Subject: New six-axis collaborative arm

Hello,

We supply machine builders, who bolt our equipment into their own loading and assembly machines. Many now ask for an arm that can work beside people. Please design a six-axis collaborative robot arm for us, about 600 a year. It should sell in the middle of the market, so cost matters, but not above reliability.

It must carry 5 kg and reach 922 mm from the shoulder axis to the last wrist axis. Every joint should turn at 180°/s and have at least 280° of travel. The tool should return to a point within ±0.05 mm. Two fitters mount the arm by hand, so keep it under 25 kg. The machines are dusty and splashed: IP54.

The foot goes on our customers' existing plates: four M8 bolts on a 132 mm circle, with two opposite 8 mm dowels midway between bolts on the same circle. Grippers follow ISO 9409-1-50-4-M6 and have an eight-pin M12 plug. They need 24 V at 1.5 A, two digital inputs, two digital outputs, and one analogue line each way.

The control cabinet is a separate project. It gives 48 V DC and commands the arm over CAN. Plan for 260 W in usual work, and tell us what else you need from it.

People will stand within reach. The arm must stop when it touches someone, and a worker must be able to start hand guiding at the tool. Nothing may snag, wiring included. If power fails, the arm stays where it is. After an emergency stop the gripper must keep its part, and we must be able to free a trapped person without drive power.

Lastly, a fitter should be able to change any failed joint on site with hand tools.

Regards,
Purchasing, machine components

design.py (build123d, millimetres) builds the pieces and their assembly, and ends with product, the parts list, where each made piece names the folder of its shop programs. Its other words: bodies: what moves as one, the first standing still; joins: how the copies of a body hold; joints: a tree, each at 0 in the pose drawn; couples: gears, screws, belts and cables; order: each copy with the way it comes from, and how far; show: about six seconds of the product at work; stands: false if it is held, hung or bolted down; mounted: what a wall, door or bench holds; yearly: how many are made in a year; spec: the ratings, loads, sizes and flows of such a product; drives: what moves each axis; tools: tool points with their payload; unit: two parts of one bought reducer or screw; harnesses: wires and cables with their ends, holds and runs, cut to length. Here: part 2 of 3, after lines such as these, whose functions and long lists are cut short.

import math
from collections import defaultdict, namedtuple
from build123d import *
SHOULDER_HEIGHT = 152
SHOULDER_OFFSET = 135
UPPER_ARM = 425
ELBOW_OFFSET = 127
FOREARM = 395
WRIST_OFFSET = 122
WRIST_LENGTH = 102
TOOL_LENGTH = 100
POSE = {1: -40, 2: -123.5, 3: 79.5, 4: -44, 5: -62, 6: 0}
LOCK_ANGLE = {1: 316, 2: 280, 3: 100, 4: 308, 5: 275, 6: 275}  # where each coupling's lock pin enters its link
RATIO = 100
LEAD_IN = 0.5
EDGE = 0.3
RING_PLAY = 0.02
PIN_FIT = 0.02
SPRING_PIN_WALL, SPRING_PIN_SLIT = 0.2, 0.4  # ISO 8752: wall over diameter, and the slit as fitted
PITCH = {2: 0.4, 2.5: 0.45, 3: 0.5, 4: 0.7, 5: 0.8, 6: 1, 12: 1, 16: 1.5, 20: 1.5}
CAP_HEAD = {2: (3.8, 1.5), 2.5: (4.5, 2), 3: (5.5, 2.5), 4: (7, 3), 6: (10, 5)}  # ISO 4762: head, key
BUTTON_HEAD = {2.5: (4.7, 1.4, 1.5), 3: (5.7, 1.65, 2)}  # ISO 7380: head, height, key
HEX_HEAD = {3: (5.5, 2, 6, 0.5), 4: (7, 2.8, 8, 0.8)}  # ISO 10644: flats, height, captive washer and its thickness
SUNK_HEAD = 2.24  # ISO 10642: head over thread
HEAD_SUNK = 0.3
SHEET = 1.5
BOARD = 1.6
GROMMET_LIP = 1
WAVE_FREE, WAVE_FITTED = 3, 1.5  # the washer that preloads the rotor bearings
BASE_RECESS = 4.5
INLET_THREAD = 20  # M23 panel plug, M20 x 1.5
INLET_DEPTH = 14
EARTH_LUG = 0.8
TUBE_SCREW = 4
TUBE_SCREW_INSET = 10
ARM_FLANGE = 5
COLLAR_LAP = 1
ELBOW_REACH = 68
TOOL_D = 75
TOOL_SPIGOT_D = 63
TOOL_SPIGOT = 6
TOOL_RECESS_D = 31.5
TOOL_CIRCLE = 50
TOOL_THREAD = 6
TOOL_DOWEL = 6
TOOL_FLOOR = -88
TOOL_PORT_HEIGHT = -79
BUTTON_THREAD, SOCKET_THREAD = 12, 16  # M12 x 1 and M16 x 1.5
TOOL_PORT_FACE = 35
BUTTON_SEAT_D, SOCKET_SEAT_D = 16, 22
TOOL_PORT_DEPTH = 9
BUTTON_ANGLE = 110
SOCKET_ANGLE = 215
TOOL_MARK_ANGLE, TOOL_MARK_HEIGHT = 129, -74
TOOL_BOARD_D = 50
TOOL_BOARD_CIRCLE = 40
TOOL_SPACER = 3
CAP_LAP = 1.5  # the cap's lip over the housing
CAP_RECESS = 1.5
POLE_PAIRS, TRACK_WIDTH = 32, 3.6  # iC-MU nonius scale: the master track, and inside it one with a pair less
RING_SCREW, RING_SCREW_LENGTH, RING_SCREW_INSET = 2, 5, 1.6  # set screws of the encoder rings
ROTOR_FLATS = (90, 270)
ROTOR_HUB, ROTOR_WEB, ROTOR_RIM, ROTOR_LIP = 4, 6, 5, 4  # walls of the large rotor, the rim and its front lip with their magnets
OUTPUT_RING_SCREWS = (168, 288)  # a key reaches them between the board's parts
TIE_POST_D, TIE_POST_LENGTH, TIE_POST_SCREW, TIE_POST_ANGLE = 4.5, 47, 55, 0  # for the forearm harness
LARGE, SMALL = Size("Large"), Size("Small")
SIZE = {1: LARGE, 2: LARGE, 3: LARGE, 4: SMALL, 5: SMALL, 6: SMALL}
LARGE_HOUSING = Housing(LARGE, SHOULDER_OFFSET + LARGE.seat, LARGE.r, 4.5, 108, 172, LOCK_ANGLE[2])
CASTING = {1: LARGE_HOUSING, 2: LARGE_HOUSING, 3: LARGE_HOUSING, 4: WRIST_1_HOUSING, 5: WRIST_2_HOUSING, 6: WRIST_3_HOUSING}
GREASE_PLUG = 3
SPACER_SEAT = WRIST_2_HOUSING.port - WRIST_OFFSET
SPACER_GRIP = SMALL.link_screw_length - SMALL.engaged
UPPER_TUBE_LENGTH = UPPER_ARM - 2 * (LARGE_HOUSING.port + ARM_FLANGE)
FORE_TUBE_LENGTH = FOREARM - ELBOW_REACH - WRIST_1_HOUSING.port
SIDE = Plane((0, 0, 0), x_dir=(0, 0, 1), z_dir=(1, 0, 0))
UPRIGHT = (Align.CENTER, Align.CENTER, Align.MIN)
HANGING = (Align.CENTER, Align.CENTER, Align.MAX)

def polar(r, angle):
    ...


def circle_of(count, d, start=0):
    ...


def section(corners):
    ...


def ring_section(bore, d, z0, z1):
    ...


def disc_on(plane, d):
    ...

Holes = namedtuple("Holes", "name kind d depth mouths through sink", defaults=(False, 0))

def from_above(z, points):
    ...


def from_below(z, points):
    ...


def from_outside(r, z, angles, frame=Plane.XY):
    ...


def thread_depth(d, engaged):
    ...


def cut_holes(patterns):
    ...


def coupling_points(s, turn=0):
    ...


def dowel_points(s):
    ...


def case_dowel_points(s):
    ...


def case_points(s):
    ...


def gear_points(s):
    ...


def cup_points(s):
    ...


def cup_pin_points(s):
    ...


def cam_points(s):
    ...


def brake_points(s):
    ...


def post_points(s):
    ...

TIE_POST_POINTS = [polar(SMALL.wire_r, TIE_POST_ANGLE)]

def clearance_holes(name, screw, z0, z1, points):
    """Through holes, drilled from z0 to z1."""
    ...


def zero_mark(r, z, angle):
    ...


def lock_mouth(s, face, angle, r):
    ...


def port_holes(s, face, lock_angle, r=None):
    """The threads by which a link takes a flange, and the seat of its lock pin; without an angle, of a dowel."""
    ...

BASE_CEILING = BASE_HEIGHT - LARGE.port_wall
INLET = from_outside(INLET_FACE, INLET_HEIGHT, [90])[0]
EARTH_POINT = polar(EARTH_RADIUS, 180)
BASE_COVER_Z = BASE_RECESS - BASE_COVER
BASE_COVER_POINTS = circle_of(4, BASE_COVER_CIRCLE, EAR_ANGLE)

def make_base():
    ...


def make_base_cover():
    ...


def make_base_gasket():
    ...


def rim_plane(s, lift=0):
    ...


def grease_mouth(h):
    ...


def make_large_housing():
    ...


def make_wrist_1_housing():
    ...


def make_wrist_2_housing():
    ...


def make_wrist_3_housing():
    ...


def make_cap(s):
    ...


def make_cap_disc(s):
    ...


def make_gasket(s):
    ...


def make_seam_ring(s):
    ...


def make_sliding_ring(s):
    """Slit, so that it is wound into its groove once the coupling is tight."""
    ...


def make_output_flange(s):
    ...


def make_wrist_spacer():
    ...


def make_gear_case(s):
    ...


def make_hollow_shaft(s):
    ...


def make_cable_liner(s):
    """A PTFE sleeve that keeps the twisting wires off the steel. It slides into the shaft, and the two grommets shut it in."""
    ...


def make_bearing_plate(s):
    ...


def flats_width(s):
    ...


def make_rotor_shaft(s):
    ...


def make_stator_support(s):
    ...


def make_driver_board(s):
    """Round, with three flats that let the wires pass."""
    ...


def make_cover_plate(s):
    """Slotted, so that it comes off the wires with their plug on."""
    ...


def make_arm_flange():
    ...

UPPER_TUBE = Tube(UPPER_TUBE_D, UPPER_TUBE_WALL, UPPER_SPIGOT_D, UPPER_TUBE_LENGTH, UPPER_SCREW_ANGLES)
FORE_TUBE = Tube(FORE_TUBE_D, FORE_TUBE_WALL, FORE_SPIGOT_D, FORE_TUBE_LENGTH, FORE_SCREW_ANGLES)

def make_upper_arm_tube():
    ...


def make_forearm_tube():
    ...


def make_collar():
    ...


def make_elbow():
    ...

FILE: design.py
# ======== Tool flange

BUTTON_SEAT, SOCKET_SEAT = from_outside(TOOL_PORT_FACE, TOOL_PORT_HEIGHT, [BUTTON_ANGLE, SOCKET_ANGLE])
TOOL_BOARD_POINTS = circle_of(3, TOOL_BOARD_CIRCLE, 0)


def tool_flange_profile():
    face, shoulder, spigot = -TOOL_LENGTH, TOOL_SPIGOT - TOOL_LENGTH, (TOOL_SPIGOT_D - 0.02) / 2
    return [(0, shoulder), (TOOL_RECESS_D / 2, shoulder), (TOOL_RECESS_D / 2, face, LEAD_IN), (spigot, face, LEAD_IN), (spigot, shoulder), (TOOL_D / 2, shoulder, 1),
            (TOOL_D / 2, SMALL.seat, EDGE), (SMALL.spigot_d / 2, SMALL.seat, LEAD_IN), (SMALL.spigot_d / 2, TOOL_FLOOR), (0, TOOL_FLOOR)]


def tool_flange_holes():
    sunk = TOOL_D / 2 - TOOL_PORT_FACE
    return [Holes("tool threads", "tap", TOOL_THREAD, 8, from_below(-TOOL_LENGTH, circle_of(4, TOOL_CIRCLE, 45))),
            Holes("tool dowel hole", "ream", TOOL_DOWEL, 7, from_below(-TOOL_LENGTH, [polar(TOOL_CIRCLE / 2, 90)])),
            *port_holes(SMALL, Plane.XY.offset(SMALL.seat), LOCK_ANGLE[6], TOOL_D / 2), zero_mark(TOOL_D / 2, TOOL_MARK_HEIGHT, TOOL_MARK_ANGLE),
            Holes("board threads", "tap", 3, thread_depth(3, 10 - BOARD - TOOL_SPACER), from_above(TOOL_FLOOR, TOOL_BOARD_POINTS)),
            *[Holes("side seat", "flat", d, sunk, [seat.offset(sunk)]) for seat, d in ((BUTTON_SEAT, BUTTON_SEAT_D), (SOCKET_SEAT, SOCKET_SEAT_D))],
            *[Holes("side thread", "tap", d, TOOL_PORT_DEPTH + 0.5, [seat], True) for seat, d in ((BUTTON_SEAT, BUTTON_THREAD), (SOCKET_SEAT, SOCKET_THREAD))]]


def make_tool_flange():
    with BuildPart() as flange:
        revolve(section(tool_flange_profile()), Axis.Z)
        cut_holes(tool_flange_holes())
    return flange.part


def make_tool_board():
    with BuildPart() as board:
        with BuildSketch():
            Circle(TOOL_BOARD_D / 2)
            with Locations(*TOOL_BOARD_POINTS):
                Circle(1.6, mode=Mode.SUBTRACT)
        extrude(amount=BOARD)
    return board.part


# ======== Bought parts

def make_ring(bore, d, z0, z1, holes=(), edge=EDGE):
    with BuildPart() as ring:
        revolve(section([(bore / 2, z0, edge), (d / 2, z0, edge), (d / 2, z1, edge), (bore / 2, z1, edge)]), Axis.Z)
        cut_holes(holes)
    return ring.part


def make_cross_outer(s):
    """A groove takes the grease from the housing's port to a hole into the race."""
    with BuildPart() as ring:
        revolve(section([(s.cross_race / 2, s.hub, EDGE), (s.cross_d / 2 - 0.01, s.hub, EDGE), (s.cross_d / 2 - 0.01, s.cross_back, EDGE), (s.cross_race / 2, s.cross_back, EDGE)]), Axis.Z)
        revolve(ring_section(s.cross_d - 1, s.cross_d + 1, s.grease_z - 1, s.grease_z + 1), Axis.Z, mode=Mode.SUBTRACT)
        cut_holes([clearance_holes("screw holes", s.screw, s.hub, s.cross_back, gear_points(s)),
                   Holes("counterbores", "flat", CAP_HEAD[s.screw][0] + 0.5, s.gear_screw_seat - s.hub, from_below(s.hub, gear_points(s))),
                   Holes("grease hole", "drill", 1.5, (s.cross_d - s.cross_race) / 2 + 1, from_outside(s.cross_d / 2, s.grease_z, [180 / s.gear_screws]))])
    return ring.part


def hub_holes(s, z0, z1):
    return [clearance_holes("screw holes", s.cup_screw, z0, z1, cup_points(s)), Holes("pin holes", "drill", s.pin, z1 - z0, from_below(z0, cup_pin_points(s)), True)]


def make_cross_inner(s):
    return make_ring(s.cross_bore, s.cross_race - 0.1, s.hub, s.cross_back, hub_holes(s, s.hub, s.cross_back))


def make_circular_spline(s):
    return make_ring(s.cup_d + 0.2, s.spline_d - 0.02, s.cup_end - s.spline_width, s.cup_end,
                     [Holes("threads", "tap", s.screw, s.spline_width, from_above(s.cup_end, gear_points(s)), True)])


def make_flexspline(s):
    r, wall, z = s.cup_d / 2, 0.6, s.cross_back
    with BuildPart() as cup:
        revolve(section([(s.cross_bore / 2, z), (s.cup_hub_d / 2, z), (s.cup_hub_d / 2, z + 1), (r, z + 1, 1), (r, s.cup_end), (r - wall, s.cup_end),
                         (r - wall, z + 1 + wall, 0.7), (s.cup_hub_d / 2, z + 1 + wall), (s.cup_hub_d / 2, z + s.cup_hub), (s.cross_bore / 2, z + s.cup_hub, EDGE)]), Axis.Z)
        cut_holes(hub_holes(s, z, z + s.cup_hub))
    return cup.part


def make_wave_generator(s):
    """The cam with its thin ball bearing."""
    r, front, web = s.cup_d / 2 - 0.65, s.cup_end - s.spline_width + 1, s.shaft_front - s.cam_web
    race, cam = r - 1.2, 0.8 * r
    with BuildPart() as generator:
        revolve(section([(s.shaft_bore / 2, web), (s.seal_bore / 2 + 1, web), (s.seal_bore / 2 + 1, front), (cam, front), (cam, front + 1), (race, front + 1), (race, front),
                         (r, front, EDGE), (r, s.cup_end, EDGE), (race, s.cup_end), (race, s.cup_end - 1), (cam, s.cup_end - 1), (cam, s.cup_end),
                         (s.seal_bore / 2 + 0.01, s.cup_end), (s.seal_bore / 2 + 0.01, s.shaft_front), (s.shaft_bore / 2, s.shaft_front)]), Axis.Z)
        cut_holes([clearance_holes("screw holes", s.cam_screw, web, s.shaft_front, cam_points(s))])
    return generator.part


def make_bearing_ring(sizes, inner):
    """The row of balls is a bead on the inner ring, which runs in the outer ring's groove"""
    bore, d, width = sizes
    race, ball = bore + 0.32 * (d - bore), width / 10
    with BuildPart() as ring:
        add(make_ring(bore, race, 0, width) if inner else make_ring(race + 0.1, d, 0, width))
        with Locations((0, 0, width / 2)):
            Torus(race / 2, ball if inner else ball + 0.02, mode=Mode.ADD if inner else Mode.SUBTRACT)
    return ring.part


def make_shaft_seal(bore, d, w):
    lip, r = bore / 2, d / 2 + 0.1
    with BuildPart() as seal:
        revolve(section([(lip, 0.6), (lip + 0.9, 0.6), (lip + 1.3, w - 1), (r - 1, w - 1), (r - 1, 0), (r, 0), (r, w, EDGE), (lip + 0.6, w), (lip, 1.4)]), Axis.Z)
    return seal.part


def make_stator(s):
    """Eighteen teeth, each with its coil."""
    coil_in, coil_out = s.stator_bore / 2 + 1.5, s.stator_d / 2 - s.stator_yoke
    with BuildPart() as stator:
        revolve(ring_section(s.stator_bore, s.stator_d, s.stack_front, s.stack_back), Axis.Z)
        chamfer(stator.edges().filter_by(GeomType.CIRCLE).group_by(SortBy.RADIUS)[-1], EDGE)
        with BuildSketch(Plane.XY.offset(s.stack_front - s.winding)):
            with PolarLocations((coil_in + coil_out) / 2, 18):
                Rectangle(coil_out - coil_in, 0.32 * coil_in)
        extrude(amount=s.stack_back - s.stack_front + 2 * s.winding)
        with BuildSketch(Plane.XY.offset(s.stack_front)):
            with PolarLocations(s.stator_bore / 2, 18, 10):
                Rectangle(2, 1.2)
        extrude(amount=s.stack_back - s.stack_front, mode=Mode.SUBTRACT)
    return stator.part


def make_rotor(s):
    """A steel yoke with sixteen magnets; its nose bears on the front bearing. The large one is a rim on a web and a hub."""
    r, nose, web = s.stator_bore / 2 - 0.5, s.front_bearing[0] / 2 + 1.3, s.bearing_back + 1
    with BuildPart() as rotor:
        revolve(section([(s.rotor_bore / 2, s.bearing_back, EDGE), (nose, s.bearing_back), (nose, web), (r, web), (r, s.stack_back),
                         (s.rotor_bore / 2, s.stack_back)]), Axis.Z)
        if s is LARGE:
            revolve(ring_section(2 * (r - ROTOR_LIP), 2 * r, s.stack_front, web), Axis.Z)
            revolve(ring_section(s.rotor_bore + 2 * ROTOR_HUB, 2 * (r - ROTOR_RIM), web + ROTOR_WEB, s.stack_back), Axis.Z, mode=Mode.SUBTRACT)
        with BuildSketch(Plane.XY.offset(s.stack_front)):
            with PolarLocations(r, 16):
                Rectangle(4, 1.2)
        extrude(amount=s.stack_back - s.stack_front, mode=Mode.SUBTRACT)
    return rotor.part


def make_brake_body(s):
    """Pressure plate, armature and coil housing, with the gap in which the disc runs."""
    z, bore, gap, r = s.support_back, s.brake_bore / 2 + 2.5, s.brake_circle / 2 - s.brake_screw, s.brake_d / 2
    with BuildPart() as body:
        revolve(section([(bore, z), (r, z, EDGE), (r, z + 2), (r - 0.8, z + 2), (r - 0.8, z + 4.2), (r, z + 4.2), (r, s.brake_back, EDGE), (bore, s.brake_back),
                         (bore, z + 4.2), (gap, z + 4.2), (gap, z + 2), (bore, z + 2)]), Axis.Z)
        cut_holes([clearance_holes("screw holes", s.brake_screw, z, s.brake_back, brake_points(s)),
                   Holes("counterbores", "flat", CAP_HEAD[s.brake_screw][0] + 0.5, s.brake_back - s.brake_screw_seat, from_above(s.brake_back, brake_points(s)))])
    return body.part


def make_brake_disc(s):
    z = s.support_back
    with BuildPart() as disc:
        extrude(disc_on(Plane.XY.offset(z + 1), s.brake_bore + 4), 7)
        extrude(disc_on(Plane.XY.offset(z + 2.1), s.brake_circle - 2 * s.brake_screw - 1), 2)
        with BuildSketch(Plane.XY.offset(z)):
            Circle(s.brake_bore / 2)
            Rectangle(s.brake_flats, s.brake_d, rotation=ROTOR_FLATS[0], mode=Mode.INTERSECT)
        extrude(amount=s.brake_back - z, mode=Mode.SUBTRACT)
    return disc.part


def motor_ring_mouths(s, r):
    return from_outside(r, s.motor_ring + RING_SCREW_INSET, ROTOR_FLATS)


def output_ring_mouths(s, r):
    return from_outside(r, s.output_ring - RING_SCREW_INSET, OUTPUT_RING_SCREWS)


def make_motor_encoder_ring(s):
    """A cup that seats on the rotor shaft's end, with a set screw on each flat; they pass under the magnetised face."""
    seat, bore, r = s.brake_bore / 2, s.shaft_bore / 2, s.encoder_d / 2
    with BuildPart() as ring:
        revolve(section([(seat, s.motor_ring, EDGE), (r, s.motor_ring, EDGE), (r, s.motor_face), (bore, s.motor_face), (bore, s.shaft_back), (seat, s.shaft_back)]), Axis.Z)
        cut_holes([Holes("set screw threads", "tap", RING_SCREW, r - bore, motor_ring_mouths(s, r), True)])
    return ring.part


def make_output_encoder_ring(s):
    """Set on a feeler gauge over the readers; it comes off before the board does."""
    bore, r = s.output_ring_bore / 2, s.encoder_d / 2
    with BuildPart() as ring:
        revolve(section([(bore, s.output_face, 0.1), (r, s.output_face), (r, s.output_ring, EDGE), (bore, s.output_ring, EDGE)]), Axis.Z)
        cut_holes([Holes("set screw threads", "tap", RING_SCREW, r - bore + 1, output_ring_mouths(s, r), True)])
    return ring.part


def wave_washer_size(s):
    return s.rear_bearing[1] - 4.5, s.rear_bearing[1] - 0.5


def make_wave_washer(s):
    """Drawn a tenth into the bearing and the brake that it presses apart."""
    (bore, d), strip = wave_washer_size(s), 0.3
    low, high = -0.1, WAVE_FITTED + 0.1 - strip
    half = [(0.08, low), (0.62, high), (0.72, high), (0.93, low), (1.05, low)]
    under = [(-x * d / 2, z) for x, z in half[::-1]] + [(x * d / 2, z) for x, z in half]
    with BuildPart() as washer:
        extrude(section(under + [(x, z + strip) for x, z in under[::-1]]), d, both=True)
        revolve(ring_section(bore, d, -1, WAVE_FREE), Axis.Z, mode=Mode.INTERSECT)
    return washer.part


def make_grommet(s):
    bore, groove, r = s.bundle / 2, s.grommet_hole / 2, s.grommet_d / 2
    with BuildPart() as grommet:
        revolve(section([(bore, -GROMMET_LIP), (r, -GROMMET_LIP, LEAD_IN), (r, 0), (groove, 0), (groove, SHEET), (r, SHEET),
                         (r, SHEET + GROMMET_LIP, LEAD_IN), (bore, SHEET + GROMMET_LIP)]), Axis.Z)
    return grommet.part


def standoff_size(s, tier):
    """Length, stud and depth of the thread."""
    return s.posts[tier], s.post_stud if tier else s.back_wall, min(s.post_stud, s.posts[tier] - 1)


def make_standoff(s, tier):
    length, stud, depth = standoff_size(s, tier)
    with BuildPart() as standoff:
        with BuildSketch():
            RegularPolygon(s.post_flats / 2, 6, major_radius=False)
        extrude(amount=length)
        Cylinder(s.post / 2, stud, align=HANGING)
        cut_holes([Holes("thread", "drill", s.post, depth, from_above(length, [(0, 0)]))])
    return standoff.part


def make_screw(outline, top, key, depth):
    with BuildPart() as screw:
        revolve(section(outline), Axis.Z)
        with BuildSketch(Plane.XY.offset(top)):
            RegularPolygon(key / 2, 6, major_radius=False)
        extrude(amount=-depth, mode=Mode.SUBTRACT)
    return screw.part


def make_cap_screw(d, length):
    head, key = CAP_HEAD[d]
    return make_screw([(0, -length), (d / 2, -length, 0.12 * d), (d / 2, 0), (head / 2, 0), (head / 2, d, 0.1 * d), (0, d)], d, key, 0.55 * d)


def make_coupling_screw(s):
    flats, height, washer_d, washer = HEX_HEAD[s.screw]
    tip = washer - s.coupling_length
    with BuildPart() as screw:
        with BuildSketch(Plane.XY.offset(washer)):
            RegularPolygon(flats / 2, 6, major_radius=False)
            Circle(0.56 * flats, mode=Mode.INTERSECT)
        extrude(amount=height)
        revolve(section([(0, tip), (s.screw / 2, tip, 0.12 * s.screw), (s.screw / 2, 0), (washer_d / 2, 0), (washer_d / 2, washer), (0, washer)]), Axis.Z)
    return screw.part


def make_button_screw(d, length):
    head, height, key = BUTTON_HEAD[d]
    return make_screw([(0, -length), (d / 2, -length, 0.12 * d), (d / 2, 0), (head / 2, 0), (head / 2, 0.15 * height), (0.45 * head, 0.4 * height),
                       (0.22 * head, height), (0, height)], height, key, 0.7 * height)


def make_sunk_screw(d, length):
    head = SUNK_HEAD * d
    return make_screw([(0, -length), (d / 2, -length, 0.1 * d), (d / 2, (d - head) / 2), (head / 2, 0), (0, 0)], 0, 2.5, 0.44 * d)


def make_set_screw(d, length, key):
    return make_screw([(0, -length), (d / 2, -length, 0.12 * d), (d / 2, 0), (0, 0)], 0, key, 1.5)


def make_lock_pin(s):
    r, dog = s.lock_thread / 2, s.pin / 2
    return make_screw([(0, -s.lock_length), (dog, -s.lock_length, LEAD_IN), (dog, -s.lock_thread), (r, -s.lock_thread, EDGE), (r, 0), (0, 0)], 0, r, r)


def make_dowel(d, length):
    with BuildPart() as dowel:
        Cylinder(d / 2, length, align=UPRIGHT)
        chamfer(dowel.edges().filter_by(GeomType.CIRCLE), 0.1 * d)
    return dowel.part


def make_spring_pin(d, length):
    """As it sits, closed up by its holes."""
    r, bore = (d + PIN_FIT) / 2, d / 2 - SPRING_PIN_WALL * d
    with BuildPart() as pin:
        revolve(section([(bore, 0), (r, 0, LEAD_IN), (r, length, LEAD_IN), (bore, length)]), Axis.Z)
        Box(d, SPRING_PIN_SLIT, length, align=(Align.MIN, Align.CENTER, Align.MIN), mode=Mode.SUBTRACT)
    return pin.part


def make_panel_plug(thread, depth, flats, collar, shell, length, pins):
    """A round connector that screws into a wall: rear thread, hexagon, coupling shell and pins."""
    with BuildPart() as plug:
        Cylinder(thread / 2, depth, align=HANGING)
        with BuildSketch():
            RegularPolygon(flats / 2, 6, major_radius=False)
        extrude(amount=collar)
        revolve(ring_section(shell - 3, shell, collar, length), Axis.Z)
        with Locations(*from_above(collar, circle_of(pins, 0.46 * shell))):
            Cylinder(shell / 28, length - collar - 2, align=UPRIGHT)
    return plug.part


def make_tool_socket():
    """IEC 61076-2-101, M12 A-coded, female: the plug screws into it."""
    with BuildPart() as socket:
        Cylinder(SOCKET_THREAD / 2, TOOL_PORT_DEPTH, align=HANGING)
        with BuildSketch():
            RegularPolygon(9, 6, major_radius=False)
        extrude(amount=2.5)
        Cylinder(7.25, 6.5, align=UPRIGHT)
        revolve(ring_section(8.2, 12, -1.5, 6.5), Axis.Z, mode=Mode.SUBTRACT)
        cut_holes([Holes("contacts", "drill", 0.9, 7, from_above(6.5, [(0, 0), *circle_of(7, 5.5)]))])
    return socket.part


def make_button():
    with BuildPart() as button:
        revolve(section([(0, -TOOL_PORT_DEPTH), (BUTTON_THREAD / 2, -TOOL_PORT_DEPTH), (BUTTON_THREAD / 2, 0), (7, 0), (7, 1.5, 0.8),
                         (4.8, 1.5), (4.8, 1), (4.5, 1), (4.5, 2, 0.4), (0, 2)]), Axis.Z)
    return button.part


# ======== Frames: HOUSING[k] carries joint k's housing, OUTPUT[k] its output side

HOUSING, OUTPUT = {}, {}
OUTPUT[1] = Pos(0, 0, SHOULDER_HEIGHT)
HOUSING[1] = OUTPUT[1] * Rot(0, 0, 90 + POSE[1])
OUTPUT[2] = HOUSING[1] * Pos(SHOULDER_OFFSET, 0, 0) * SIDE.location
HOUSING[2] = OUTPUT[2] * Rot(0, 0, 90 + POSE[2])
HOUSING[3] = HOUSING[2] * Pos(UPPER_ARM, 0, 0) * Rot(0, 0, 180)
OUTPUT[3] = HOUSING[3] * Rot(0, 0, 180 + POSE[3])
ELBOW = OUTPUT[3] * Pos(0, 0, -ELBOW_OFFSET)
HOUSING[4] = ELBOW * Pos(FOREARM, 0, 0) * Rot(0, 180, 0)
OUTPUT[4] = HOUSING[4] * Rot(0, 0, -90 - POSE[4])
HOUSING[5] = OUTPUT[4] * Pos(0, 0, -WRIST_OFFSET) * SIDE.location
OUTPUT[5] = HOUSING[5] * Rot(0, 0, -POSE[5])
HOUSING[6] = OUTPUT[5] * Pos(0, 0, -WRIST_LENGTH) * SIDE.location
OUTPUT[6] = HOUSING[6] * Rot(0, 0, -POSE[6])
FLANGE = {k: OUTPUT[k] * Rot(0, 0, LOCK_ANGLE[k] - s.lock_angle) for k, s in SIZE.items()}
ARM_END = {k: HOUSING[k] * SIDE.offset(LARGE_HOUSING.port).location for k in (2, 3)}
UPPER_TUBE_AT = ARM_END[2] * Pos(0, 0, ARM_FLANGE)
FORE_TUBE_AT = ELBOW * SIDE.offset(ELBOW_REACH).location

LINKS = ["base", "shoulder", "upper arm", "forearm", "wrist 1", "wrist 2", "tool"]
HOUSING_LINK = {k: LINKS[k if k < 3 else k - 1] for k in SIZE}
OUTPUT_LINK = {k: LINKS[k - 1 if k < 3 else k] for k in SIZE}
HOUSING_NAME = {1: "Large housing", 2: "Large housing", 3: "Large housing", 4: "Wrist 1 housing", 5: "Wrist 2 housing", 6: "Wrist 3 housing"}
RUBBER_RING = {k: "seam ring" if k <= 4 else "wrist band" for k in SIZE}  # the wrist band is the small seam ring in white


# ======== Where each copy stands

Copy = namedtuple("Copy", "name place body station")
COPIES = defaultdict(list)


def fit(piece, station, body, frame, spots=(Plane.XY,)):
    for spot in spots:
        COPIES[piece].append(Copy(f"{piece}-{len(COPIES[piece]) + 1}", frame * spot.location, body, station))


def level(z):
    return [Plane.XY.offset(z)]


def fit_joint(k):
    s = SIZE[k]
    here, posts = level(0), post_points(s)
    pins = [Plane((x, y, s.cup_pin_foot), x_dir=(x, y, 0), z_dir=(0, 0, 1)) for x, y in cup_pin_points(s)]
    on_output = {"output flange": here, "coupling screw": from_above(s.head_z, coupling_points(s)), "flexspline pin": pins,
                 "lock pin": lock_mouth(s, Plane.XY.offset(s.seat), s.lock_angle, (TOOL_D / 2 if k == 6 else s.r) - HEAD_SUNK),
                 "grommet": level(s.seat), "sliding ring": here, RUBBER_RING[k]: here, "output bearing inner": here, "flexspline": here, "hollow shaft": here,
                 "flexspline screw": from_above(s.clamp_back, cup_points(s)), "cable liner": here}
    on_rotor = {"wave generator": here, "wave generator screw": from_below(s.shaft_front - s.cam_web, cam_points(s)), "rotor shaft": here, "rotor": here,
                "front bearing inner": level(s.bearing_front), "rear bearing inner": level(s.rear_seat), "brake disc": here, "motor encoder ring": here,
                "inner seal": level(s.shaft_front + 0.2)}
    on_housing = {"wave washer": level(s.support_back - WAVE_FITTED), "output bearing outer": here, "gear case": here, "circular spline": here,
                  "gear screw": from_below(s.gear_screw_seat, gear_points(s)), "bearing plate": here, "shaft seal": level(s.seal_front),
                  "front bearing outer": level(s.bearing_front), "rear bearing outer": level(s.rear_seat), "stator": here, "stator support": here,
                  "case screw": from_above(s.support_flange, case_points(s)), "brake": here, "brake screw": from_above(s.brake_screw_seat, brake_points(s)),
                  "board standoff": from_above(s.support_back, posts), "driver board": level(s.board_z), "plate standoff": from_above(s.board_z + BOARD, posts),
                  "cover plate": level(s.cover_z), "grommet": level(s.cover_z), "cap standoff": from_above(s.cover_z + SHEET, posts), "gasket": [Plane(Pos(0, 0, CAP_LAP / math.cos(math.radians(s.slant))) * rim_plane(s).location * Pos(0.35, 0))],
                  "cap": here, "cap screw": from_above(s.cap_screw_seat, posts), "cap disc": level(s.cap_top - CAP_RECESS),
                  "dowel": [spot for z in (s.ledge_back, (s.case_back + s.plate_back) / 2) for spot in from_above(z - s.dowel_length / 2, case_dowel_points(s))]}
    fit(HOUSING_NAME[k], k, HOUSING_LINK[k], HOUSING[k])
    fit("Grease plug", k, HOUSING_LINK[k], HOUSING[k], [grease_mouth(CASTING[k])[0].offset(-0.3)])
    for parts, body, frame in ((on_output, OUTPUT_LINK[k], FLANGE[k]), (on_rotor, f"J{k} rotor", HOUSING[k]), (on_housing, HOUSING_LINK[k], HOUSING[k])):
        for part, spots in parts.items():
            fit(f"{s.name} {part}", k, body, frame, spots)
    fit(f"{s.name} output encoder ring", k, OUTPUT_LINK[k], HOUSING[k])
    fit("Encoder set screw", (k, "motor"), f"J{k} rotor", HOUSING[k], motor_ring_mouths(s, flats_width(s) / 2 + RING_SCREW_LENGTH))
    fit("Encoder set screw", (k, "output"), OUTPUT_LINK[k], HOUSING[k], output_ring_mouths(s, (s.output_ring_bore - RING_PLAY) / 2 + RING_SCREW_LENGTH))


def tube_screws(t, z):
    return from_outside(t.d / 2 - HEAD_SUNK, z, t.angles)


fit("Base", "base", "base", Location())
fit("Base cover", "base", "base", Location(), level(BASE_COVER_Z))

fit("Base gasket", "base", "base", Location(), level(BASE_RECESS))
fit("Base cover screw", "base", "base", Location(), from_below(BASE_COVER_Z, BASE_COVER_POINTS))
fit("Base inlet", "base", "base", Location(), [INLET])
fit("Earth screw", "base", "base", Location(), from_below(BASE_CEILING - EARTH_LUG, [EARTH_POINT]))
for joint in SIZE:
    fit_joint(joint)
for joint, station, inset in ((2, "lower", TUBE_SCREW_INSET), (3, "upper", UPPER_TUBE_LENGTH - TUBE_SCREW_INSET)):
    fit("Arm flange", station, "upper arm", ARM_END[joint])
    fit("Large lock pin", station, "upper arm", ARM_END[joint], lock_mouth(LARGE, Plane.XY, LARGE_HOUSING.lock_angle, LARGE.r - HEAD_SUNK))
    fit("Large link screw", station, "upper arm", ARM_END[joint], from_above(ARM_FLANGE, coupling_points(LARGE)))
    fit("Collar", station, "upper arm", ARM_END[joint], level(-COLLAR_LAP))
    fit("Tube screw", station, "upper arm", UPPER_TUBE_AT, tube_screws(UPPER_TUBE, inset))
fit("Upper arm tube", "lower", "upper arm", UPPER_TUBE_AT)
fit("Elbow", "elbow", "forearm", ELBOW)
fit("Forearm tube", "wrist", "forearm", FORE_TUBE_AT)
fit("Tube screw", "elbow", "forearm", FORE_TUBE_AT, tube_screws(FORE_TUBE, TUBE_SCREW_INSET))
fit("Tube screw", "wrist", "forearm", FORE_TUBE_AT, tube_screws(FORE_TUBE, FORE_TUBE_LENGTH - TUBE_SCREW_INSET))
fit("Tie post", 4, "forearm", HOUSING[4], from_above(SMALL.support_flange, TIE_POST_POINTS))
fit("Tie post screw", 4, "forearm", HOUSING[4], from_above(SMALL.support_flange + TIE_POST_LENGTH, TIE_POST_POINTS))
fit("Wrist spacer", "spacer", "wrist 1", OUTPUT[4])
fit("Small dowel", "spacer", "wrist 1", OUTPUT[4], from_above(SPACER_SEAT - SMALL.dowel_length / 2, dowel_points(SMALL)))
fit("Small link screw", "spacer", "wrist 1", OUTPUT[4], from_above(SPACER_SEAT + SPACER_GRIP, coupling_points(SMALL)))
fit("Tool flange", "tool", "tool", OUTPUT[6])
fit("Tool board spacer", "tool", "tool", OUTPUT[6], from_above(TOOL_FLOOR, TOOL_BOARD_POINTS))
fit("Tool board", "tool", "tool", OUTPUT[6], level(TOOL_FLOOR + TOOL_SPACER))
fit("Tool board screw", "tool", "tool", OUTPUT[6], from_above(TOOL_FLOOR + TOOL_SPACER + BOARD, TOOL_BOARD_POINTS))
fit("Guide button", "tool", "tool", OUTPUT[6], [BUTTON_SEAT])
fit("Tool socket", "tool", "tool", OUTPUT[6], [SOCKET_SEAT])


def placed(piece, solid):
    return [copy.place * solid for copy in COPIES[piece]]


def names(station, part):
    """The copies of a piece at one station; at a joint the size word may be left out."""
    piece = part if part in COPIES else f"{SIZE[station].name} {part}"
    return [copy.name for copy in COPIES[piece] if copy.station == station]


def name(station, part):
    return names(station, part)[0]


if __name__ == "__main__":
    assembly = Compound(children=[
        *placed("Base", make_base()),  # Base
        *placed("Base cover", make_base_cover()),  # Base cover
        *placed("Base gasket", make_base_gasket()),  # Base gasket
        *placed("Base cover screw", make_button_screw(3, 8)),  # Base cover screw
        *placed("Base inlet", make_panel_plug(INLET_THREAD, INLET_DEPTH, 24, 12, 23, 26, 8)),  # Base inlet
        *placed("Earth screw", make_cap_screw(4, 10)),  # Earth screw
        *placed("Large housing", make_large_housing()),  # Large housing
        *placed("Arm flange", make_arm_flange()),  # Arm flange
        *placed("Upper arm tube", make_upper_arm_tube()),  # Upper arm tube
        *placed("Collar", make_collar()),  # Collar
        *placed("Elbow", make_elbow()),  # Elbow
        *placed("Forearm tube", make_forearm_tube()),  # Forearm tube
        *placed("Tube screw", make_sunk_screw(TUBE_SCREW, 10)),  # Tube screw
        *placed("Wrist 1 housing", make_wrist_1_housing()),  # Wrist 1 housing
        *placed("Wrist spacer", make_wrist_spacer()),  # Wrist spacer
        *placed("Wrist 2 housing", make_wrist_2_housing()),  # Wrist 2 housing
        *placed("Wrist 3 housing", make_wrist_3_housing()),  # Wrist 3 housing
        *placed("Grease plug", make_set_screw(GREASE_PLUG, 4, 1.5)),  # Grease plug
        *placed("Encoder set screw", make_set_screw(RING_SCREW, RING_SCREW_LENGTH, 0.9)),  # Encoder set screw
        *placed("Tie post", make_ring(3.2, TIE_POST_D, 0, TIE_POST_LENGTH, edge=0.1)),  # Tie post
        *placed("Tie post screw", make_cap_screw(SMALL.screw, TIE_POST_SCREW)),  # Tie post screw
        *placed("Tool flange", make_tool_flange()),  # Tool flange
        *placed("Tool board", make_tool_board()),  # Tool board
        *placed("Tool board spacer", make_ring(3.2, 6, 0, TOOL_SPACER)),  # Tool board spacer
        *placed("Tool board screw", make_button_screw(3, 10)),  # Tool board screw
        *placed("Guide button", make_button()),  # Guide button
        *placed("Tool socket", make_tool_socket()),  # Tool socket
        *placed("Large output flange", make_output_flange(LARGE)),  # Large output flange
        *placed("Large seam ring", make_seam_ring(LARGE)),  # Large seam ring
        *placed("Large sliding ring", make_sliding_ring(LARGE)),  # Large sliding ring
        *placed("Large dowel", make_dowel(LARGE.pin, LARGE.dowel_length)),  # Large dowel
        *placed("Large flexspline pin", make_spring_pin(LARGE.pin, LARGE.cup_pin_length)),  # Large flexspline pin
        *placed("Large lock pin", make_lock_pin(LARGE)),  # Large lock pin
        *placed("Large coupling screw", make_coupling_screw(LARGE)),  # Large coupling screw
        *placed("Large link screw", make_cap_screw(LARGE.screw, LARGE.link_screw_length)),  # Large link screw
        *placed("Large output bearing outer", make_cross_outer(LARGE)),  # Large output bearing outer
        *placed("Large output bearing inner", make_cross_inner(LARGE)),  # Large output bearing inner
        *placed("Large gear case", make_gear_case(LARGE)),  # Large gear case
        *placed("Large circular spline", make_circular_spline(LARGE)),  # Large circular spline
        *placed("Large flexspline", make_flexspline(LARGE)),  # Large flexspline
        *placed("Large wave generator", make_wave_generator(LARGE)),  # Large wave generator
        *placed("Large gear screw", make_cap_screw(LARGE.screw, LARGE.gear_screw_length)),  # Large gear screw
        *placed("Large flexspline screw", make_cap_screw(LARGE.cup_screw, LARGE.cup_screw_length)),  # Large flexspline screw
        *placed("Large wave generator screw", make_cap_screw(LARGE.cam_screw, LARGE.cam_screw_length)),  # Large wave generator screw
        *placed("Large hollow shaft", make_hollow_shaft(LARGE)),  # Large hollow shaft
        *placed("Large cable liner", make_cable_liner(LARGE)),  # Large cable liner
        *placed("Large bearing plate", make_bearing_plate(LARGE)),  # Large bearing plate
        *placed("Large shaft seal", make_shaft_seal(*LARGE.outer_seal)),  # Large shaft seal
        *placed("Large inner seal", make_shaft_seal(*LARGE.inner_seal)),  # Large inner seal
        *placed("Large rotor shaft", make_rotor_shaft(LARGE)),  # Large rotor shaft
        *placed("Large front bearing outer", make_bearing_ring(LARGE.front_bearing, False)),  # Large front bearing outer
        *placed("Large front bearing inner", make_bearing_ring(LARGE.front_bearing, True)),  # Large front bearing inner
        *placed("Large rear bearing outer", make_bearing_ring(LARGE.rear_bearing, False)),  # Large rear bearing outer
        *placed("Large rear bearing inner", make_bearing_ring(LARGE.rear_bearing, True)),  # Large rear bearing inner
        *placed("Large wave washer", make_wave_washer(LARGE)),  # Large wave washer
        *placed("Large rotor", make_rotor(LARGE)),  # Large rotor
        *placed("Large stator", make_stator(LARGE)),  # Large stator
        *placed("Large stator support", make_stator_support(LARGE)),  # Large stator support
        *placed("Large case screw", make_cap_screw(LARGE.screw, LARGE.case_screw_length)),  # Large case screw
        *placed("Large brake", make_brake_body(LARGE)),  # Large brake
        *placed("Large brake disc", make_brake_disc(LARGE)),  # Large brake disc
        *placed("Large brake screw", make_cap_screw(LARGE.brake_screw, LARGE.brake_screw_length)),  # Large brake screw
        *placed("Large motor encoder ring", make_motor_encoder_ring(LARGE)),  # Large motor encoder ring
        *placed("Large output encoder ring", make_output_encoder_ring(LARGE)),  # Large output encoder ring
        *placed("Large board standoff", make_standoff(LARGE, 0)),  # Large board standoff
        *placed("Large driver board", make_driver_board(LARGE)),  # Large driver board
        *placed("Large plate standoff", make_standoff(LARGE, 1)),  # Large plate standoff
        *placed("Large cover plate", make_cover_plate(LARGE)),  # Large cover plate
        *placed("Large grommet", make_grommet(LARGE)),  # Large grommet
        *placed("Large cap standoff", make_standoff(LARGE, 2)),  # Large cap standoff
        *placed("Large gasket", make_gasket(LARGE)),  # Large gasket
        *placed("Large cap", make_cap(LARGE)),  # Large cap
        *placed("Large cap screw", make_button_screw(LARGE.post, 6)),  # Large cap screw
        *placed("Large cap disc", make_cap_disc(LARGE)),  # Large cap disc
        *placed("Small output flange", make_output_flange(SMALL)),  # Small output flange
        *placed("Small seam ring", make_seam_ring(SMALL)),  # Small seam ring
        *placed("Small wrist band", make_seam_ring(SMALL)),  # Small wrist band
        *placed("Small sliding ring", make_sliding_ring(SMALL)),  # Small sliding ring
        *placed("Small dowel", make_dowel(SMALL.pin, SMALL.dowel_length)),  # Small dowel
        *placed("Small flexspline pin", make_spring_pin(SMALL.pin, SMALL.cup_pin_length)),  # Small flexspline pin
        *placed("Small lock pin", make_lock_pin(SMALL)),  # Small lock pin
        *placed("Small coupling screw", make_coupling_screw(SMALL)),  # Small coupling screw
        *placed("Small link screw", make_cap_screw(SMALL.screw, SMALL.link_screw_length)),  # Small link screw
        *placed("Small output bearing outer", make_cross_outer(SMALL)),  # Small output bearing outer
        *placed("Small output bearing inner", make_cross_inner(SMALL)),  # Small output bearing inner
        *placed("Small gear case", make_gear_case(SMALL)),  # Small gear case
        *placed("Small circular spline", make_circular_spline(SMALL)),  # Small circular spline
        *placed("Small flexspline", make_flexspline(SMALL)),  # Small flexspline
        *placed("Small wave generator", make_wave_generator(SMALL)),  # Small wave generator
        *placed("Small gear screw", make_cap_screw(SMALL.screw, SMALL.gear_screw_length)),  # Small gear screw
        *placed("Small flexspline screw", make_cap_screw(SMALL.cup_screw, SMALL.cup_screw_length)),  # Small flexspline screw
        *placed("Small wave generator screw", make_cap_screw(SMALL.cam_screw, SMALL.cam_screw_length)),  # Small wave generator screw
        *placed("Small hollow shaft", make_hollow_shaft(SMALL)),  # Small hollow shaft
        *placed("Small cable liner", make_cable_liner(SMALL)),  # Small cable liner
        *placed("Small bearing plate", make_bearing_plate(SMALL)),  # Small bearing plate
        *placed("Small shaft seal", make_shaft_seal(*SMALL.outer_seal)),  # Small shaft seal
        *placed("Small inner seal", make_shaft_seal(*SMALL.inner_seal)),  # Small inner seal
        *placed("Small rotor shaft", make_rotor_shaft(SMALL)),  # Small rotor shaft
        *placed("Small front bearing outer", make_bearing_ring(SMALL.front_bearing, False)),  # Small front bearing outer
        *placed("Small front bearing inner", make_bearing_ring(SMALL.front_bearing, True)),  # Small front bearing inner
        *placed("Small rear bearing outer", make_bearing_ring(SMALL.rear_bearing, False)),  # Small rear bearing outer
        *placed("Small rear bearing inner", make_bearing_ring(SMALL.rear_bearing, True)),  # Small rear bearing inner
        *placed("Small wave washer", make_wave_washer(SMALL)),  # Small wave washer
        *placed("Small rotor", make_rotor(SMALL)),  # Small rotor
        *placed("Small stator", make_stator(SMALL)),  # Small stator
        *placed("Small stator support", make_stator_support(SMALL)),  # Small stator support
        *placed("Small case screw", make_cap_screw(SMALL.screw, SMALL.case_screw_length)),  # Small case screw
        *placed("Small brake", make_brake_body(SMALL)),  # Small brake
        *placed("Small brake disc", make_brake_disc(SMALL)),  # Small brake disc
        *placed("Small brake screw", make_cap_screw(SMALL.brake_screw, SMALL.brake_screw_length)),  # Small brake screw
        *placed("Small motor encoder ring", make_motor_encoder_ring(SMALL)),  # Small motor encoder ring
        *placed("Small output encoder ring", make_output_encoder_ring(SMALL)),  # Small output encoder ring
        *placed("Small board standoff", make_standoff(SMALL, 0)),  # Small board standoff
        *placed("Small driver board", make_driver_board(SMALL)),  # Small driver board
        *placed("Small plate standoff", make_standoff(SMALL, 1)),  # Small plate standoff
        *placed("Small cover plate", make_cover_plate(SMALL)),  # Small cover plate
        *placed("Small grommet", make_grommet(SMALL)),  # Small grommet
        *placed("Small cap standoff", make_standoff(SMALL, 2)),  # Small cap standoff
        *placed("Small gasket", make_gasket(SMALL)),  # Small gasket
        *placed("Small cap", make_cap(SMALL)),  # Small cap
        *placed("Small cap screw", make_button_screw(SMALL.post, 6)),  # Small cap screw
        *placed("Small cap disc", make_cap_disc(SMALL)),  # Small cap disc
    ])


# ======== Pieces

WHITE, ORANGE = "white paint", "#e2431e plastic"


def thread(male, d, start, end):
    return {"male": male, "d": d, "pitch": PITCH[d], "from": list(start), "to": list(end)}


def made(material, finish):
    return {"material": material, "finish": finish}


def bought(what, material, finish, grams, threads=None):
    return {"bought": what, "material": material, "finish": finish, "grams": grams, **({"threads": threads} if threads else {})}


def standard(norm, d, length):
    return {"bought": f"{norm} M{d}x{length}"}


def joint_pieces(s):
    def of(large, small):
        return large if s is LARGE else small

    def standoff(tier):
        length, stud, depth = standoff_size(s, tier)
        return bought(f"hex standoff M{s.post} x {length:g}, male-female", "brass", "brass", round(length * s.post_flats ** 2 / 150, 1),
                      [thread(True, s.post, (0, 0, 0), (0, 0, -stud)), thread(False, s.post, (0, 0, length), (0, 0, length - depth))])

    def encoder_ring(bore, mouths, grams):
        ends = zip(mouths(s, s.encoder_d / 2), mouths(s, bore / 2))
        return bought(f"magnetic encoder ring for {s.reader}, axial nonius tracks, {POLE_PAIRS} and {POLE_PAIRS - 1} pole pairs, {s.pole} mm poles, {s.encoder_d} x {bore}, 125 C",
                      "steel", "blackened steel", grams, [thread(False, RING_SCREW, outer.origin, inner.origin) for outer, inner in ends])

    gear = f"strain wave reducer set, size {s.gear_size}, {RATIO}:1, high-torque series, full-length cup, {s.gear_mean} N m mean, {s.gear_peak} N m peak"
    motor = f"frameless servo motor {s.stator_d} mm, 48 V, {s.motor_torque} N m, 0.11 N m/A, 3000 rpm, 18 slots, 16 poles, 10k thermistor in the winding"
    brake = f"spring-applied brake {s.brake_d} mm, 48 V, {of(1.8, 0.35)} N m"
    cross = f"crossed roller bearing {s.cross_bore}x{s.cross_d}x{s.cross_width}, sealed, C0 {s.cross_rating} kN"
    front, rear = of("ball bearing 6806-2RS 30x42x7", "BEARING 6803"), of("BEARING 6805", "BEARING 6802")
    spline_threads = [thread(False, s.screw, (x, y, s.cup_end - s.spline_width), (x, y, s.cup_end)) for x, y in gear_points(s)]
    return {f"{s.name} {part}": entry for part, entry in {
        "output flange": made("aluminium 7075-T6", WHITE), "gear case": made("aluminium 6061-T6", "aluminium"),
        "hollow shaft": made("alloy steel 42CrMo4", "blackened steel"), "rotor shaft": made("alloy steel 42CrMo4", "blackened steel"),
        "bearing plate": made("aluminium 6061-T6", "aluminium"), "stator support": made("aluminium 6061-T6", "aluminium"),
        "cover plate": made("aluminium 5052-H32", "aluminium"), "driver board": made("FR4", "green"),
        "sliding ring": {**made("PTFE", "white plastic"), "flexible": True}, "cable liner": made("PTFE", "white plastic"),
        "seam ring": made("rubber NBR", ORANGE), "gasket": made("foam", "black rubber"), "cap": made("PC-ABS", ORANGE), "cap disc": made("PC", ORANGE),
        "circular spline": bought(gear, "steel", "steel", of(190, 42), spline_threads),
        "flexspline": bought(gear, "steel", "steel", of(75, 19)), "wave generator": bought(gear, "steel", "steel", of(150, 28)),
        "output bearing outer": bought(cross, "steel", "steel", of(260, 90)), "output bearing inner": bought(cross, "steel", "steel", of(240, 60)),
        "stator": bought(motor, "electrical steel", "copper", of(605, 130)), "rotor": bought(motor, "steel", "dark grey paint", of(208, 33)),
        "brake": bought(brake, "steel", "zinc steel", of(250, 65)), "brake disc": bought(brake, "steel", "blackened steel", of(25, 8)),
        "front bearing outer": bought(front, "steel", "steel", of(16, 5)), "front bearing inner": bought(front, "steel", "steel", of(8, 3)),
        "rear bearing outer": bought(rear, "steel", "steel", of(14, 5)), "rear bearing inner": bought(rear, "steel", "steel", of(7, 2)),
        "shaft seal": bought("shaft seal {}x{}x{} NBR".format(*s.outer_seal), "rubber NBR", "black rubber", of(4.5, 1.5)),
        "inner seal": bought("shaft seal {}x{}x{} NBR".format(*s.inner_seal), "rubber NBR", "black rubber", of(1.7, 0.5)),
        "motor encoder ring": encoder_ring(s.brake_bore, motor_ring_mouths, of(20, 16)), "output encoder ring": encoder_ring(s.output_ring_bore, output_ring_mouths, of(20, 18)),
        "grommet": bought(f"split cable grommet, {s.grommet_hole} mm hole, {SHEET} mm wall", "rubber", "black rubber", of(0.5, 0.3)),
        "board standoff": standoff(0), "plate standoff": standoff(1), "cap standoff": standoff(2),
        "dowel": {"bought": f"ISO2338 {s.pin}x{s.dowel_length}"},
        "flexspline pin": bought(f"slotted spring pin {s.pin} x {s.cup_pin_length}, heavy duty, ISO 8752", "spring steel", "blackened steel", of(1.8, 0.9)),
        "lock pin": bought(f"set screw M{s.lock_thread} with long ground dog point, {s.lock_length} long, 45H, with thread-locking patch", "steel", "zinc steel", of(2.1, 1),
                           [thread(True, s.lock_thread, (0, 0, 0), (0, 0, -s.lock_thread))]),
        "wave washer": {**bought("wave spring washer {} x {}, ".format(*wave_washer_size(s)) + f"{WAVE_FREE} high, {of(70, 35)} N at {WAVE_FITTED}", "spring steel", "steel", of(0.5, 0.3)),
                        "flexible": True},
        "coupling screw": bought(f"hex head screw M{s.screw} with captive washer, {s.coupling_length} long, 10.9", "steel", "zinc steel", of(2.4, 1.1),
                                 [thread(True, s.screw, (0, 0, 0), (0, 0, -s.grip - s.engaged))]),
        "link screw": standard("ISO4762", s.screw, s.link_screw_length), "gear screw": standard("ISO4762", s.screw, s.gear_screw_length),
        "case screw": standard("ISO4762", s.screw, s.case_screw_length), "flexspline screw": standard("ISO4762", s.cup_screw, s.cup_screw_length),
        "wave generator screw": standard("ISO4762", s.cam_screw, s.cam_screw_length), "brake screw": standard("ISO4762", s.brake_screw, s.brake_screw_length),
        "cap screw": standard("ISO7380", s.post, 6)}.items()}


PIECES = {
    **{piece: made("aluminium A356", WHITE) for piece in ("Base", "Large housing", "Elbow", "Wrist 1 housing", "Wrist 2 housing", "Wrist 3 housing")},
    "Upper arm tube": made("aluminium 6061-T6", WHITE), "Forearm tube": made("aluminium 6061-T6", WHITE), "Wrist spacer": made("aluminium 6061-T6", WHITE),
    "Arm flange": made("aluminium 6061-T6", "aluminium"), "Collar": made("rubber NBR", ORANGE), "Base cover": made("aluminium 5052-H32", "aluminium"),
    "Tool flange": made("aluminium 6061-T6", "anodised aluminium"), "Tool board": made("FR4", "green"), "Base gasket": made("foam", "black rubber"),
    "Small wrist band": {**made("rubber NBR", "white plastic"), "folder": "small_seam_ring"},
    **joint_pieces(LARGE), **joint_pieces(SMALL),
    "Base inlet": bought("M23 panel connector, 8 pins, 20 A, IP67, M20x1.5", "brass", "nickel", 60, [thread(True, INLET_THREAD, (0, 0, 0), (0, 0, -INLET_DEPTH))]),
    "Tool socket": bought("M12 panel connector, female, 8 pins, 30 V 2 A, IP67, with leads", "brass", "nickel", 18, [thread(True, SOCKET_THREAD, (0, 0, 0), (0, 0, -TOOL_PORT_DEPTH))]),
    "Guide button": bought("push button 12 mm, flat, IP67, 24 V 0.1 A, with leads", "stainless steel", "stainless steel", 7, [thread(True, BUTTON_THREAD, (0, 0, 0), (0, 0, -TOOL_PORT_DEPTH))]),
    "Tool board spacer": bought(f"spacer 3.2 x 6 x {TOOL_SPACER}", "brass", "brass", 0.5),
    "Tool board screw": standard("ISO7380", 3, 10), "Base cover screw": standard("ISO7380", 3, 8), "Earth screw": standard("ISO4762", 4, 10),
    "Tube screw": standard("ISO10642", TUBE_SCREW, 10), "Grease plug": standard("ISO4026", GREASE_PLUG, 4),
    "Encoder set screw": standard("ISO4026", RING_SCREW, RING_SCREW_LENGTH),
    "Tie post": bought(f"spacer 3.2 x {TIE_POST_D} x {TIE_POST_LENGTH}", "brass", "brass", 3.1), "Tie post screw": standard("ISO4762", SMALL.screw, TIE_POST_SCREW)}
for piece, entry in PIECES.items():
    if "bought" not in entry:
        entry.setdefault("folder", piece.lower().replace(" ", "_"))


# ======== Joins and order of assembly

# Every thread in metal has a locking and sealing compound; the cap screws, which touch PC-ABS, a nylon patch.
# Coupling screws are drawn to 3 N m (M4) and 1 N m (M3), case screws to 3.5 and 1.2, flexspline screws (12.9) to 15 and 4,
# the encoder rings' set screws to 0.1 on the rotor's flats and 0.04 on the hollow shaft.
# The faces of the couplings, output bearings and gear cases carry a film of flange sealant, which is not drawn
def joint_joins(k):
    # The stator is shrunk in with retaining compound, and the seam ring is stretched onto the sliding ring
    # Of the brake disc only the hub is bonded, and the disc over the cap screws is a label that peels off
    # The hub is driven by the shaft's flats; its compound bears 150 C and yields to a puller.
    pairs = [("stator", "stator support", "press"), ("rotor", "rotor shaft", "press"), ("shaft seal", "bearing plate", "press"),
             ("front bearing inner", "rotor shaft", "press"), ("rear bearing inner", "rotor shaft", "press"), ("front bearing outer", "bearing plate", "glue"),
             ("inner seal", "rotor shaft", "press"), ("brake disc", "rotor shaft", "glue"),
             ("cap disc", "cap", "glue"), ("gasket", HOUSING_NAME[k], "glue"), (RUBBER_RING[k], "sliding ring", "press")]
    pins = [*zip(names(k, "dowel"), (HOUSING_NAME[k], "bearing plate")), *[(pin, "output flange") for pin in names(k, "flexspline pin")]]
    return [[name(k, a), name(k, b), how] for a, b, how in pairs] + [[pin, name(k, seat), "press"] for pin, seat in pins]


def point(frame, *at):
    return [round(v, 3) for v in (frame * Pos(*at)).position]


def way(frame, *along):
    return [round(v, 6) for v in (frame * Pos(*along)).position - frame.position]


def put(copies, frame, travel):
    """From the frame's +Z side, or with a negative travel from the other."""
    return {"put": copies, "from": way(frame, 0, 0, math.copysign(1, travel)), "travel": abs(travel)}


def one_by_one(station, piece, travel=15):
    return [put([copy.name], copy.place, travel) for copy in COPIES[piece] if copy.station == station]


def joint_steps(k):
    """A joint is stacked on its output flange, as a module of its own. The hollow shaft centres flexspline, bearing and flange;
    with their screws snug, the spring pins are pressed in from the flange's open face, and the screws are then drawn tight."""
    def step(travel, *parts):
        return put([copy for part in parts for copy in names(k, part)], HOUSING[k], travel)

    def group(label, first, *steps):
        return [{"group": f"J{k} {label}", "steps": [{"put": names(k, first)}, *steps]}, put([f"@J{k} {label}"], HOUSING[k], 140)]

    housing_dowel, plate_dowel = (put([dowel], HOUSING[k], travel) for dowel, travel in zip(names(k, "dowel"), (130, 20)))
    return [{"put": names(k, "output flange")}, step(15, RUBBER_RING[k]), step(40, HOUSING_NAME[k]), *one_by_one(k, "Grease plug"), housing_dowel,
            *group("gear", "gear case", step(-25, "output bearing outer", "output bearing inner"), step(40, "circular spline", "flexspline"), step(-55, "gear screw")),
            step(140, "hollow shaft"), step(140, "flexspline screw"), step(-45, "flexspline pin"),
            *group("rotor", "bearing plate", plate_dowel, step(15, "front bearing outer", "front bearing inner"), step(-15, "shaft seal"), step(-75, "rotor shaft"),
                   step(60, "rotor"), step(35, "rear bearing outer", "rear bearing inner"), step(-15, "inner seal"), step(-15, "wave generator"),
                   step(-20, "wave generator screw")),
            *group("stator", "stator support", step(-40, "stator"), step(15, "board standoff")),
            step(130, "case screw"), *([step(60, "Tie post"), step(60, "Tie post screw")] if k == 4 else []),
            step(50, "wave washer"), step(50, "brake", "brake disc"), step(50, "brake screw"), step(30, "motor encoder ring"),
            *one_by_one((k, "motor"), "Encoder set screw", 12), step(140, "cable liner"), step(30, "driver board"), step(30, "plate standoff"),
            step(20, "output encoder ring"), *one_by_one((k, "output"), "Encoder set screw", 12), step(20, "cover plate"),
            step(20, "cap standoff"), *(grommet_steps(k) if k > 1 else [])]


def grommet_steps(k):
    """They are split, and go round the wires when the plugs are through."""
    return [put([grommet], HOUSING[k], travel) for grommet, travel in zip(names(k, "grommet"), (-90, 15))]


def coupling_screws(k):
    """They stand a quarter turn loose until the joint is twisted home and pinned; then a flat spanner draws them tight through the seam"""
    return [put(names(k, "coupling screw"), HOUSING[k], 15)]


def twist_on(k, group, side):
    """side 1: the joint goes onto the screws; -1: the link with the screws goes onto the joint.
    The rubber ring is parked on the link while the screws are tightened and the slit ring is wound in."""
    s, frame = SIZE[k], HOUSING[k]
    parked = {"in_place": "wound", "aside": {ring: way(frame, 0, 0, s.ring_z[0] - s.ring_z[1]) for ring in names(k, RUBBER_RING[k])}}
    return [{**put([f"@{group}"], frame, 20 * side), "turn": {"at": point(frame, 0, 0, 0), "axis": way(frame, 0, 0, 1), "angle": -side * s.twist}},
            *one_by_one(k, f"{s.name} lock pin", 25), *[{"put": [ring], **parked} for ring in names(k, "sliding ring")]]


def cap_steps(k):
    return [put(names(k, part), HOUSING[k], travel) for part, travel in (("gasket", 50), ("cap", 50), ("cap screw", 20), ("cap disc", 10))]


def under_collar(k, station, piece):
    return [{**step, "aside": {name(station, "Collar"): way(ARM_END[k], 0, 0, 200)}} for step in one_by_one(station, piece)]


ARM_ENDS = ((2, "lower"), (3, "upper"))
ORDER = [
    {"put": ["Base-1"]}, *coupling_screws(1), {"group": "J1", "steps": joint_steps(1)}, *twist_on(1, "J1", 1),
    *one_by_one("base", "Base inlet", 30), *one_by_one("base", "Earth screw", 80), *grommet_steps(1),
    *coupling_screws(2), {"group": "J2", "steps": joint_steps(2)}, *twist_on(2, "J2", 1),
    {"group": "upper arm", "steps": [{"put": ["Upper arm tube-1"]}, *[step for k, station in ARM_ENDS for step in (
        put(names(station, "Collar"), ARM_END[k], -40), put(names(station, "Arm flange"), ARM_END[k], -40), *under_collar(k, station, "Tube screw"))]]},
    put(["@upper arm"], ARM_END[2], 20), *one_by_one("lower", "Large lock pin", 25), *under_collar(2, "lower", "Large link screw"),
    {"group": "J3", "steps": joint_steps(3)}, put(["@J3"], ARM_END[3], -20), *one_by_one("upper", "Large lock pin", 25), *under_collar(3, "upper", "Large link screw"),
    {"group": "forearm", "steps": [*joint_steps(4), put(["Forearm tube-1"], FORE_TUBE_AT, -40), *one_by_one("wrist", "Tube screw"),
                                   put(["Elbow-1"], FORE_TUBE_AT, -40), *one_by_one("elbow", "Tube screw"), *coupling_screws(3)]}, *twist_on(3, "forearm", -1),
    {"group": "J5", "steps": [*joint_steps(5), *[put(names("spacer", piece), OUTPUT[4], 40) for piece in ("Small dowel", "Wrist spacer", "Small link screw")],
                              *coupling_screws(4)]}, *twist_on(4, "J5", -1),
    {"group": "J6", "steps": [*joint_steps(6), *coupling_screws(5)]}, *twist_on(5, "J6", -1),
    {"group": "tool", "steps": [{"put": ["Tool flange-1"]}, *[put(names("tool", piece), OUTPUT[6], 45) for piece in ("Tool board spacer", "Tool board", "Tool board screw")],
                                *one_by_one("tool", "Guide button"), *one_by_one("tool", "Tool socket"), *coupling_screws(6)]}, *twist_on(6, "tool", -1),
    *[step for k in SIZE for step in cap_steps(k)], *[put(names("base", piece), Location(), -15) for piece in ("Base gasket", "Base cover", "Base cover screw")]]


# ======== Wiring
# Three rails of 48 V DC come from the control cabinet at the base inlet, and meet nowhere in the arm. The base is earthed at its own screw.
#   +48V, behind an electronic fuse of 5.5 A lasting and 15 A for two seconds, feeds the six bridges; every wire and each driver's plug
#   bears that. The cabinet's braking resistor lies on the arm's side of its contactor and holds the rail under 53 V; each driver has a suppressor diode too.
#   CTRL48, fused at 1.6 A, feeds the brakes (0.24 and 0.12 A) and each driver's 12 V, 0.1 A for the gates.
#   AUX48, fused at 1.6 A, feeds the tool board (0.86 A) and each driver's 5 V, 0.3 A for the encoders and 3.3 V for the logic.
#   Each large driver has 10 uF on CTRL48 and on AUX48, which keep them under 52 V when a contact closes; all converters bear 60 V.
# The stop button ramps the arm down, and its timed relay then opens +48V and CTRL48. Without CTRL48 no gate is driven and every brake closes, whatever the
# processors do or the motors feed back. AUX48 stays on, so the gripper keeps its hold and can be opened, and the encoders and the bus go on working.
# To free a person, a hold-to-run key at the cabinet gives CTRL48 without +48V, and one brake at a time is released without drive power.
# Power (J1 toward the shaft, J2 toward the side port) and control (J5, J6: CTRL48, AUX48, their return CTRL_GND and the CAN pair) run from board to board.
# On each driver a resettable fuse joins CTRL_GND to GND, and keeps the motors' current out of the thin wire; the transceivers bear 60 V either way.
# A 60 V TVS array takes static discharge off the CAN pair at every control socket.
# J3 feeds the motor (large: 17 A at peak torque, on two contacts and two wires a phase; small: 3.2 A), J7 reads its thermistor, J4 feeds the brake, fused at 0.5 A.
# One encoder reader under the driver faces the rotor's ring, and two on top, opposite each other, the output's, so that a shift of ring or board cancels.
# The tool board, fused at 1.25 A, makes 24 V, 1.5 A for the M12 socket (J2) and reads the guide button (J3).
# In the shafts the fine-stranded wires lie loose, straight at the middle of the joint's range: 1230 or 1600 degrees a metre, of 1670 that the pair bears.

POWER_PINS = ["GND", "+48V"]  # pin 1 is the XT30's minus
CONTROL_PINS = ["CTRL48", "AUX48", "CTRL_GND", "CANH", "CANL"]
TOOL_PINS = CONTROL_PINS[1:]
INLET_PINS = ["+48V", "PE", "GND", *CONTROL_PINS]
CAN_PAIR = {"kind": "2xAWG30 twisted pair PTFE torsion cable", "d": 1.2}  # two thin-walled cores of 0.6 at a lay of 20, no jacket
MOTOR_AMPS, TOOL_AMPS, LOGIC_AMPS = 5.5, 0.86, 0.04
CONTROL_AMPS = {LARGE: 0.27, SMALL: 0.15}


def by_socket(k, ref, above, out=None, aside=0):
    """A point over a driver's socket; out moves it toward the board's flat, aside along it."""
    s = SIZE[k]
    flat, at, across = s.sockets[ref]
    return point(HOUSING[k] * Rot(0, 0, flat), out or at, across + aside, s.board_z + BOARD + above)


def grommet_hold(copy, frame, z):
    return {"by": copy, "after": copy, "at": point(frame, 0, 0, z + SHEET / 2), "along": way(frame, 0, 0, 1)}


def shaft_holds(k):
    front, rear = names(k, "grommet")
    return {"flange": grommet_hold(front, HOUSING[k], SIZE[k].seat), "plate": grommet_hold(rear, HOUSING[k], SIZE[k].cover_z)}


def through_shaft(k):
    """From a driver's shaft sockets over the cover plate and down the hollow shaft."""
    s = SIZE[k]
    return [["a", s.shaft_leads[0], by_socket(k, "J1", s.wire_top - 4, aside=s.plug_reach), by_socket(k, "J1", s.wire_top, s.cover_r, s.plug_reach - 4), "plate"],
            ["c", s.shaft_leads[1], by_socket(k, "J5", s.wire_top, s.cover_r, 6), "plate"], ["plate", s.twist_length, "flange"]]


def through_port(k, hold, lengths, ends="bd"):
    """From a hold at the side port, past the motor and round the board's edge to a driver's port sockets."""
    s = SIZE[k]

    def climb(y):
        return [point(HOUSING[k], s.wire_r, y / 2, s.stack_back), point(HOUSING[k], s.wire_r, y, s.board_z)]

    return [[hold, lengths[0], *climb(s.wire_r / 4), by_socket(k, "J2", 4, s.board_flat - 3, s.plug_reach), ends[0]],
            [hold, lengths[1], *climb(-s.wire_r / 4), by_socket(k, "J6", s.wire_top - 1, s.board_flat - 4, 3), ends[1]]]


def plugs(k, ends, refs, after=None):
    return {end: {"board": name(k, "driver board"), "ref": ref, "keyed": "by length: the lead from the shaft is the short one; a swap does no harm",
                  **({"after": after} if after else {})} for end, ref in zip(ends, refs)}


def shaft_plugs(k):
    """The wrist's control plug is too wide for the shaft: its crimped contacts go through first, and the housing is pushed on."""
    ends = plugs(k, "ac", ("J1", "J5"))
    return {**ends, "c": {**ends["c"], "fitted_in_place": SIZE[k] is SMALL}}


def port_plugs(k, after, ends="bd"):
    return plugs(k, ends, ("J2", "J6"), after)


def pins_of(end, nets):
    return {net: (end, str(pin)) for pin, net in enumerate(nets, 1)}


def bus(label, k, after, ends, holds, runs, power, control, far=None):
    """The wires that feed joint k and all beyond it; the tool counts as the seventh."""
    near = {**pins_of("a", POWER_PINS), **pins_of("c", CONTROL_PINS)}
    far = far or {**pins_of("b", POWER_PINS), **pins_of("d", CONTROL_PINS)}
    fed = [s for joint, s in SIZE.items() if joint >= k]
    switched, lasting = round(sum(CONTROL_AMPS[s] for s in fed), 2), round(TOOL_AMPS + LOGIC_AMPS * len(fed), 2)
    lines = [("+48V", power, "red", MOTOR_AMPS), ("GND", power, "black", MOTOR_AMPS), ("CTRL48", control, "orange", switched),
             ("AUX48", control, "violet", lasting), ("CTRL_GND", control, "grey", lasting)]
    wires = [[net if fed else net.replace("CTRL_GND", "CTRL_GND>GND"), ".".join(near[net]), ".".join(far[net]), f"AWG{gauge} {colour} PTFE flex", amps]
             for net, gauge, colour, amps in lines if net in far]
    earth = [["PE", ".".join(far["PE"]), "earth.1", "AWG18 green-yellow silicone"]] if "PE" in far else []
    pair = {**CAN_PAIR, "from": "c", "to": far["CANH"][0], "cores": [[net, near[net][1], far[net][1], colour, 0.05] for net, colour in (("CANH", "white"), ("CANL", "blue"))]}
    return {"name": label, "after": after, "ends": ends, "holds": holds, "runs": runs, "wires": wires + earth, "cables": [pair]}
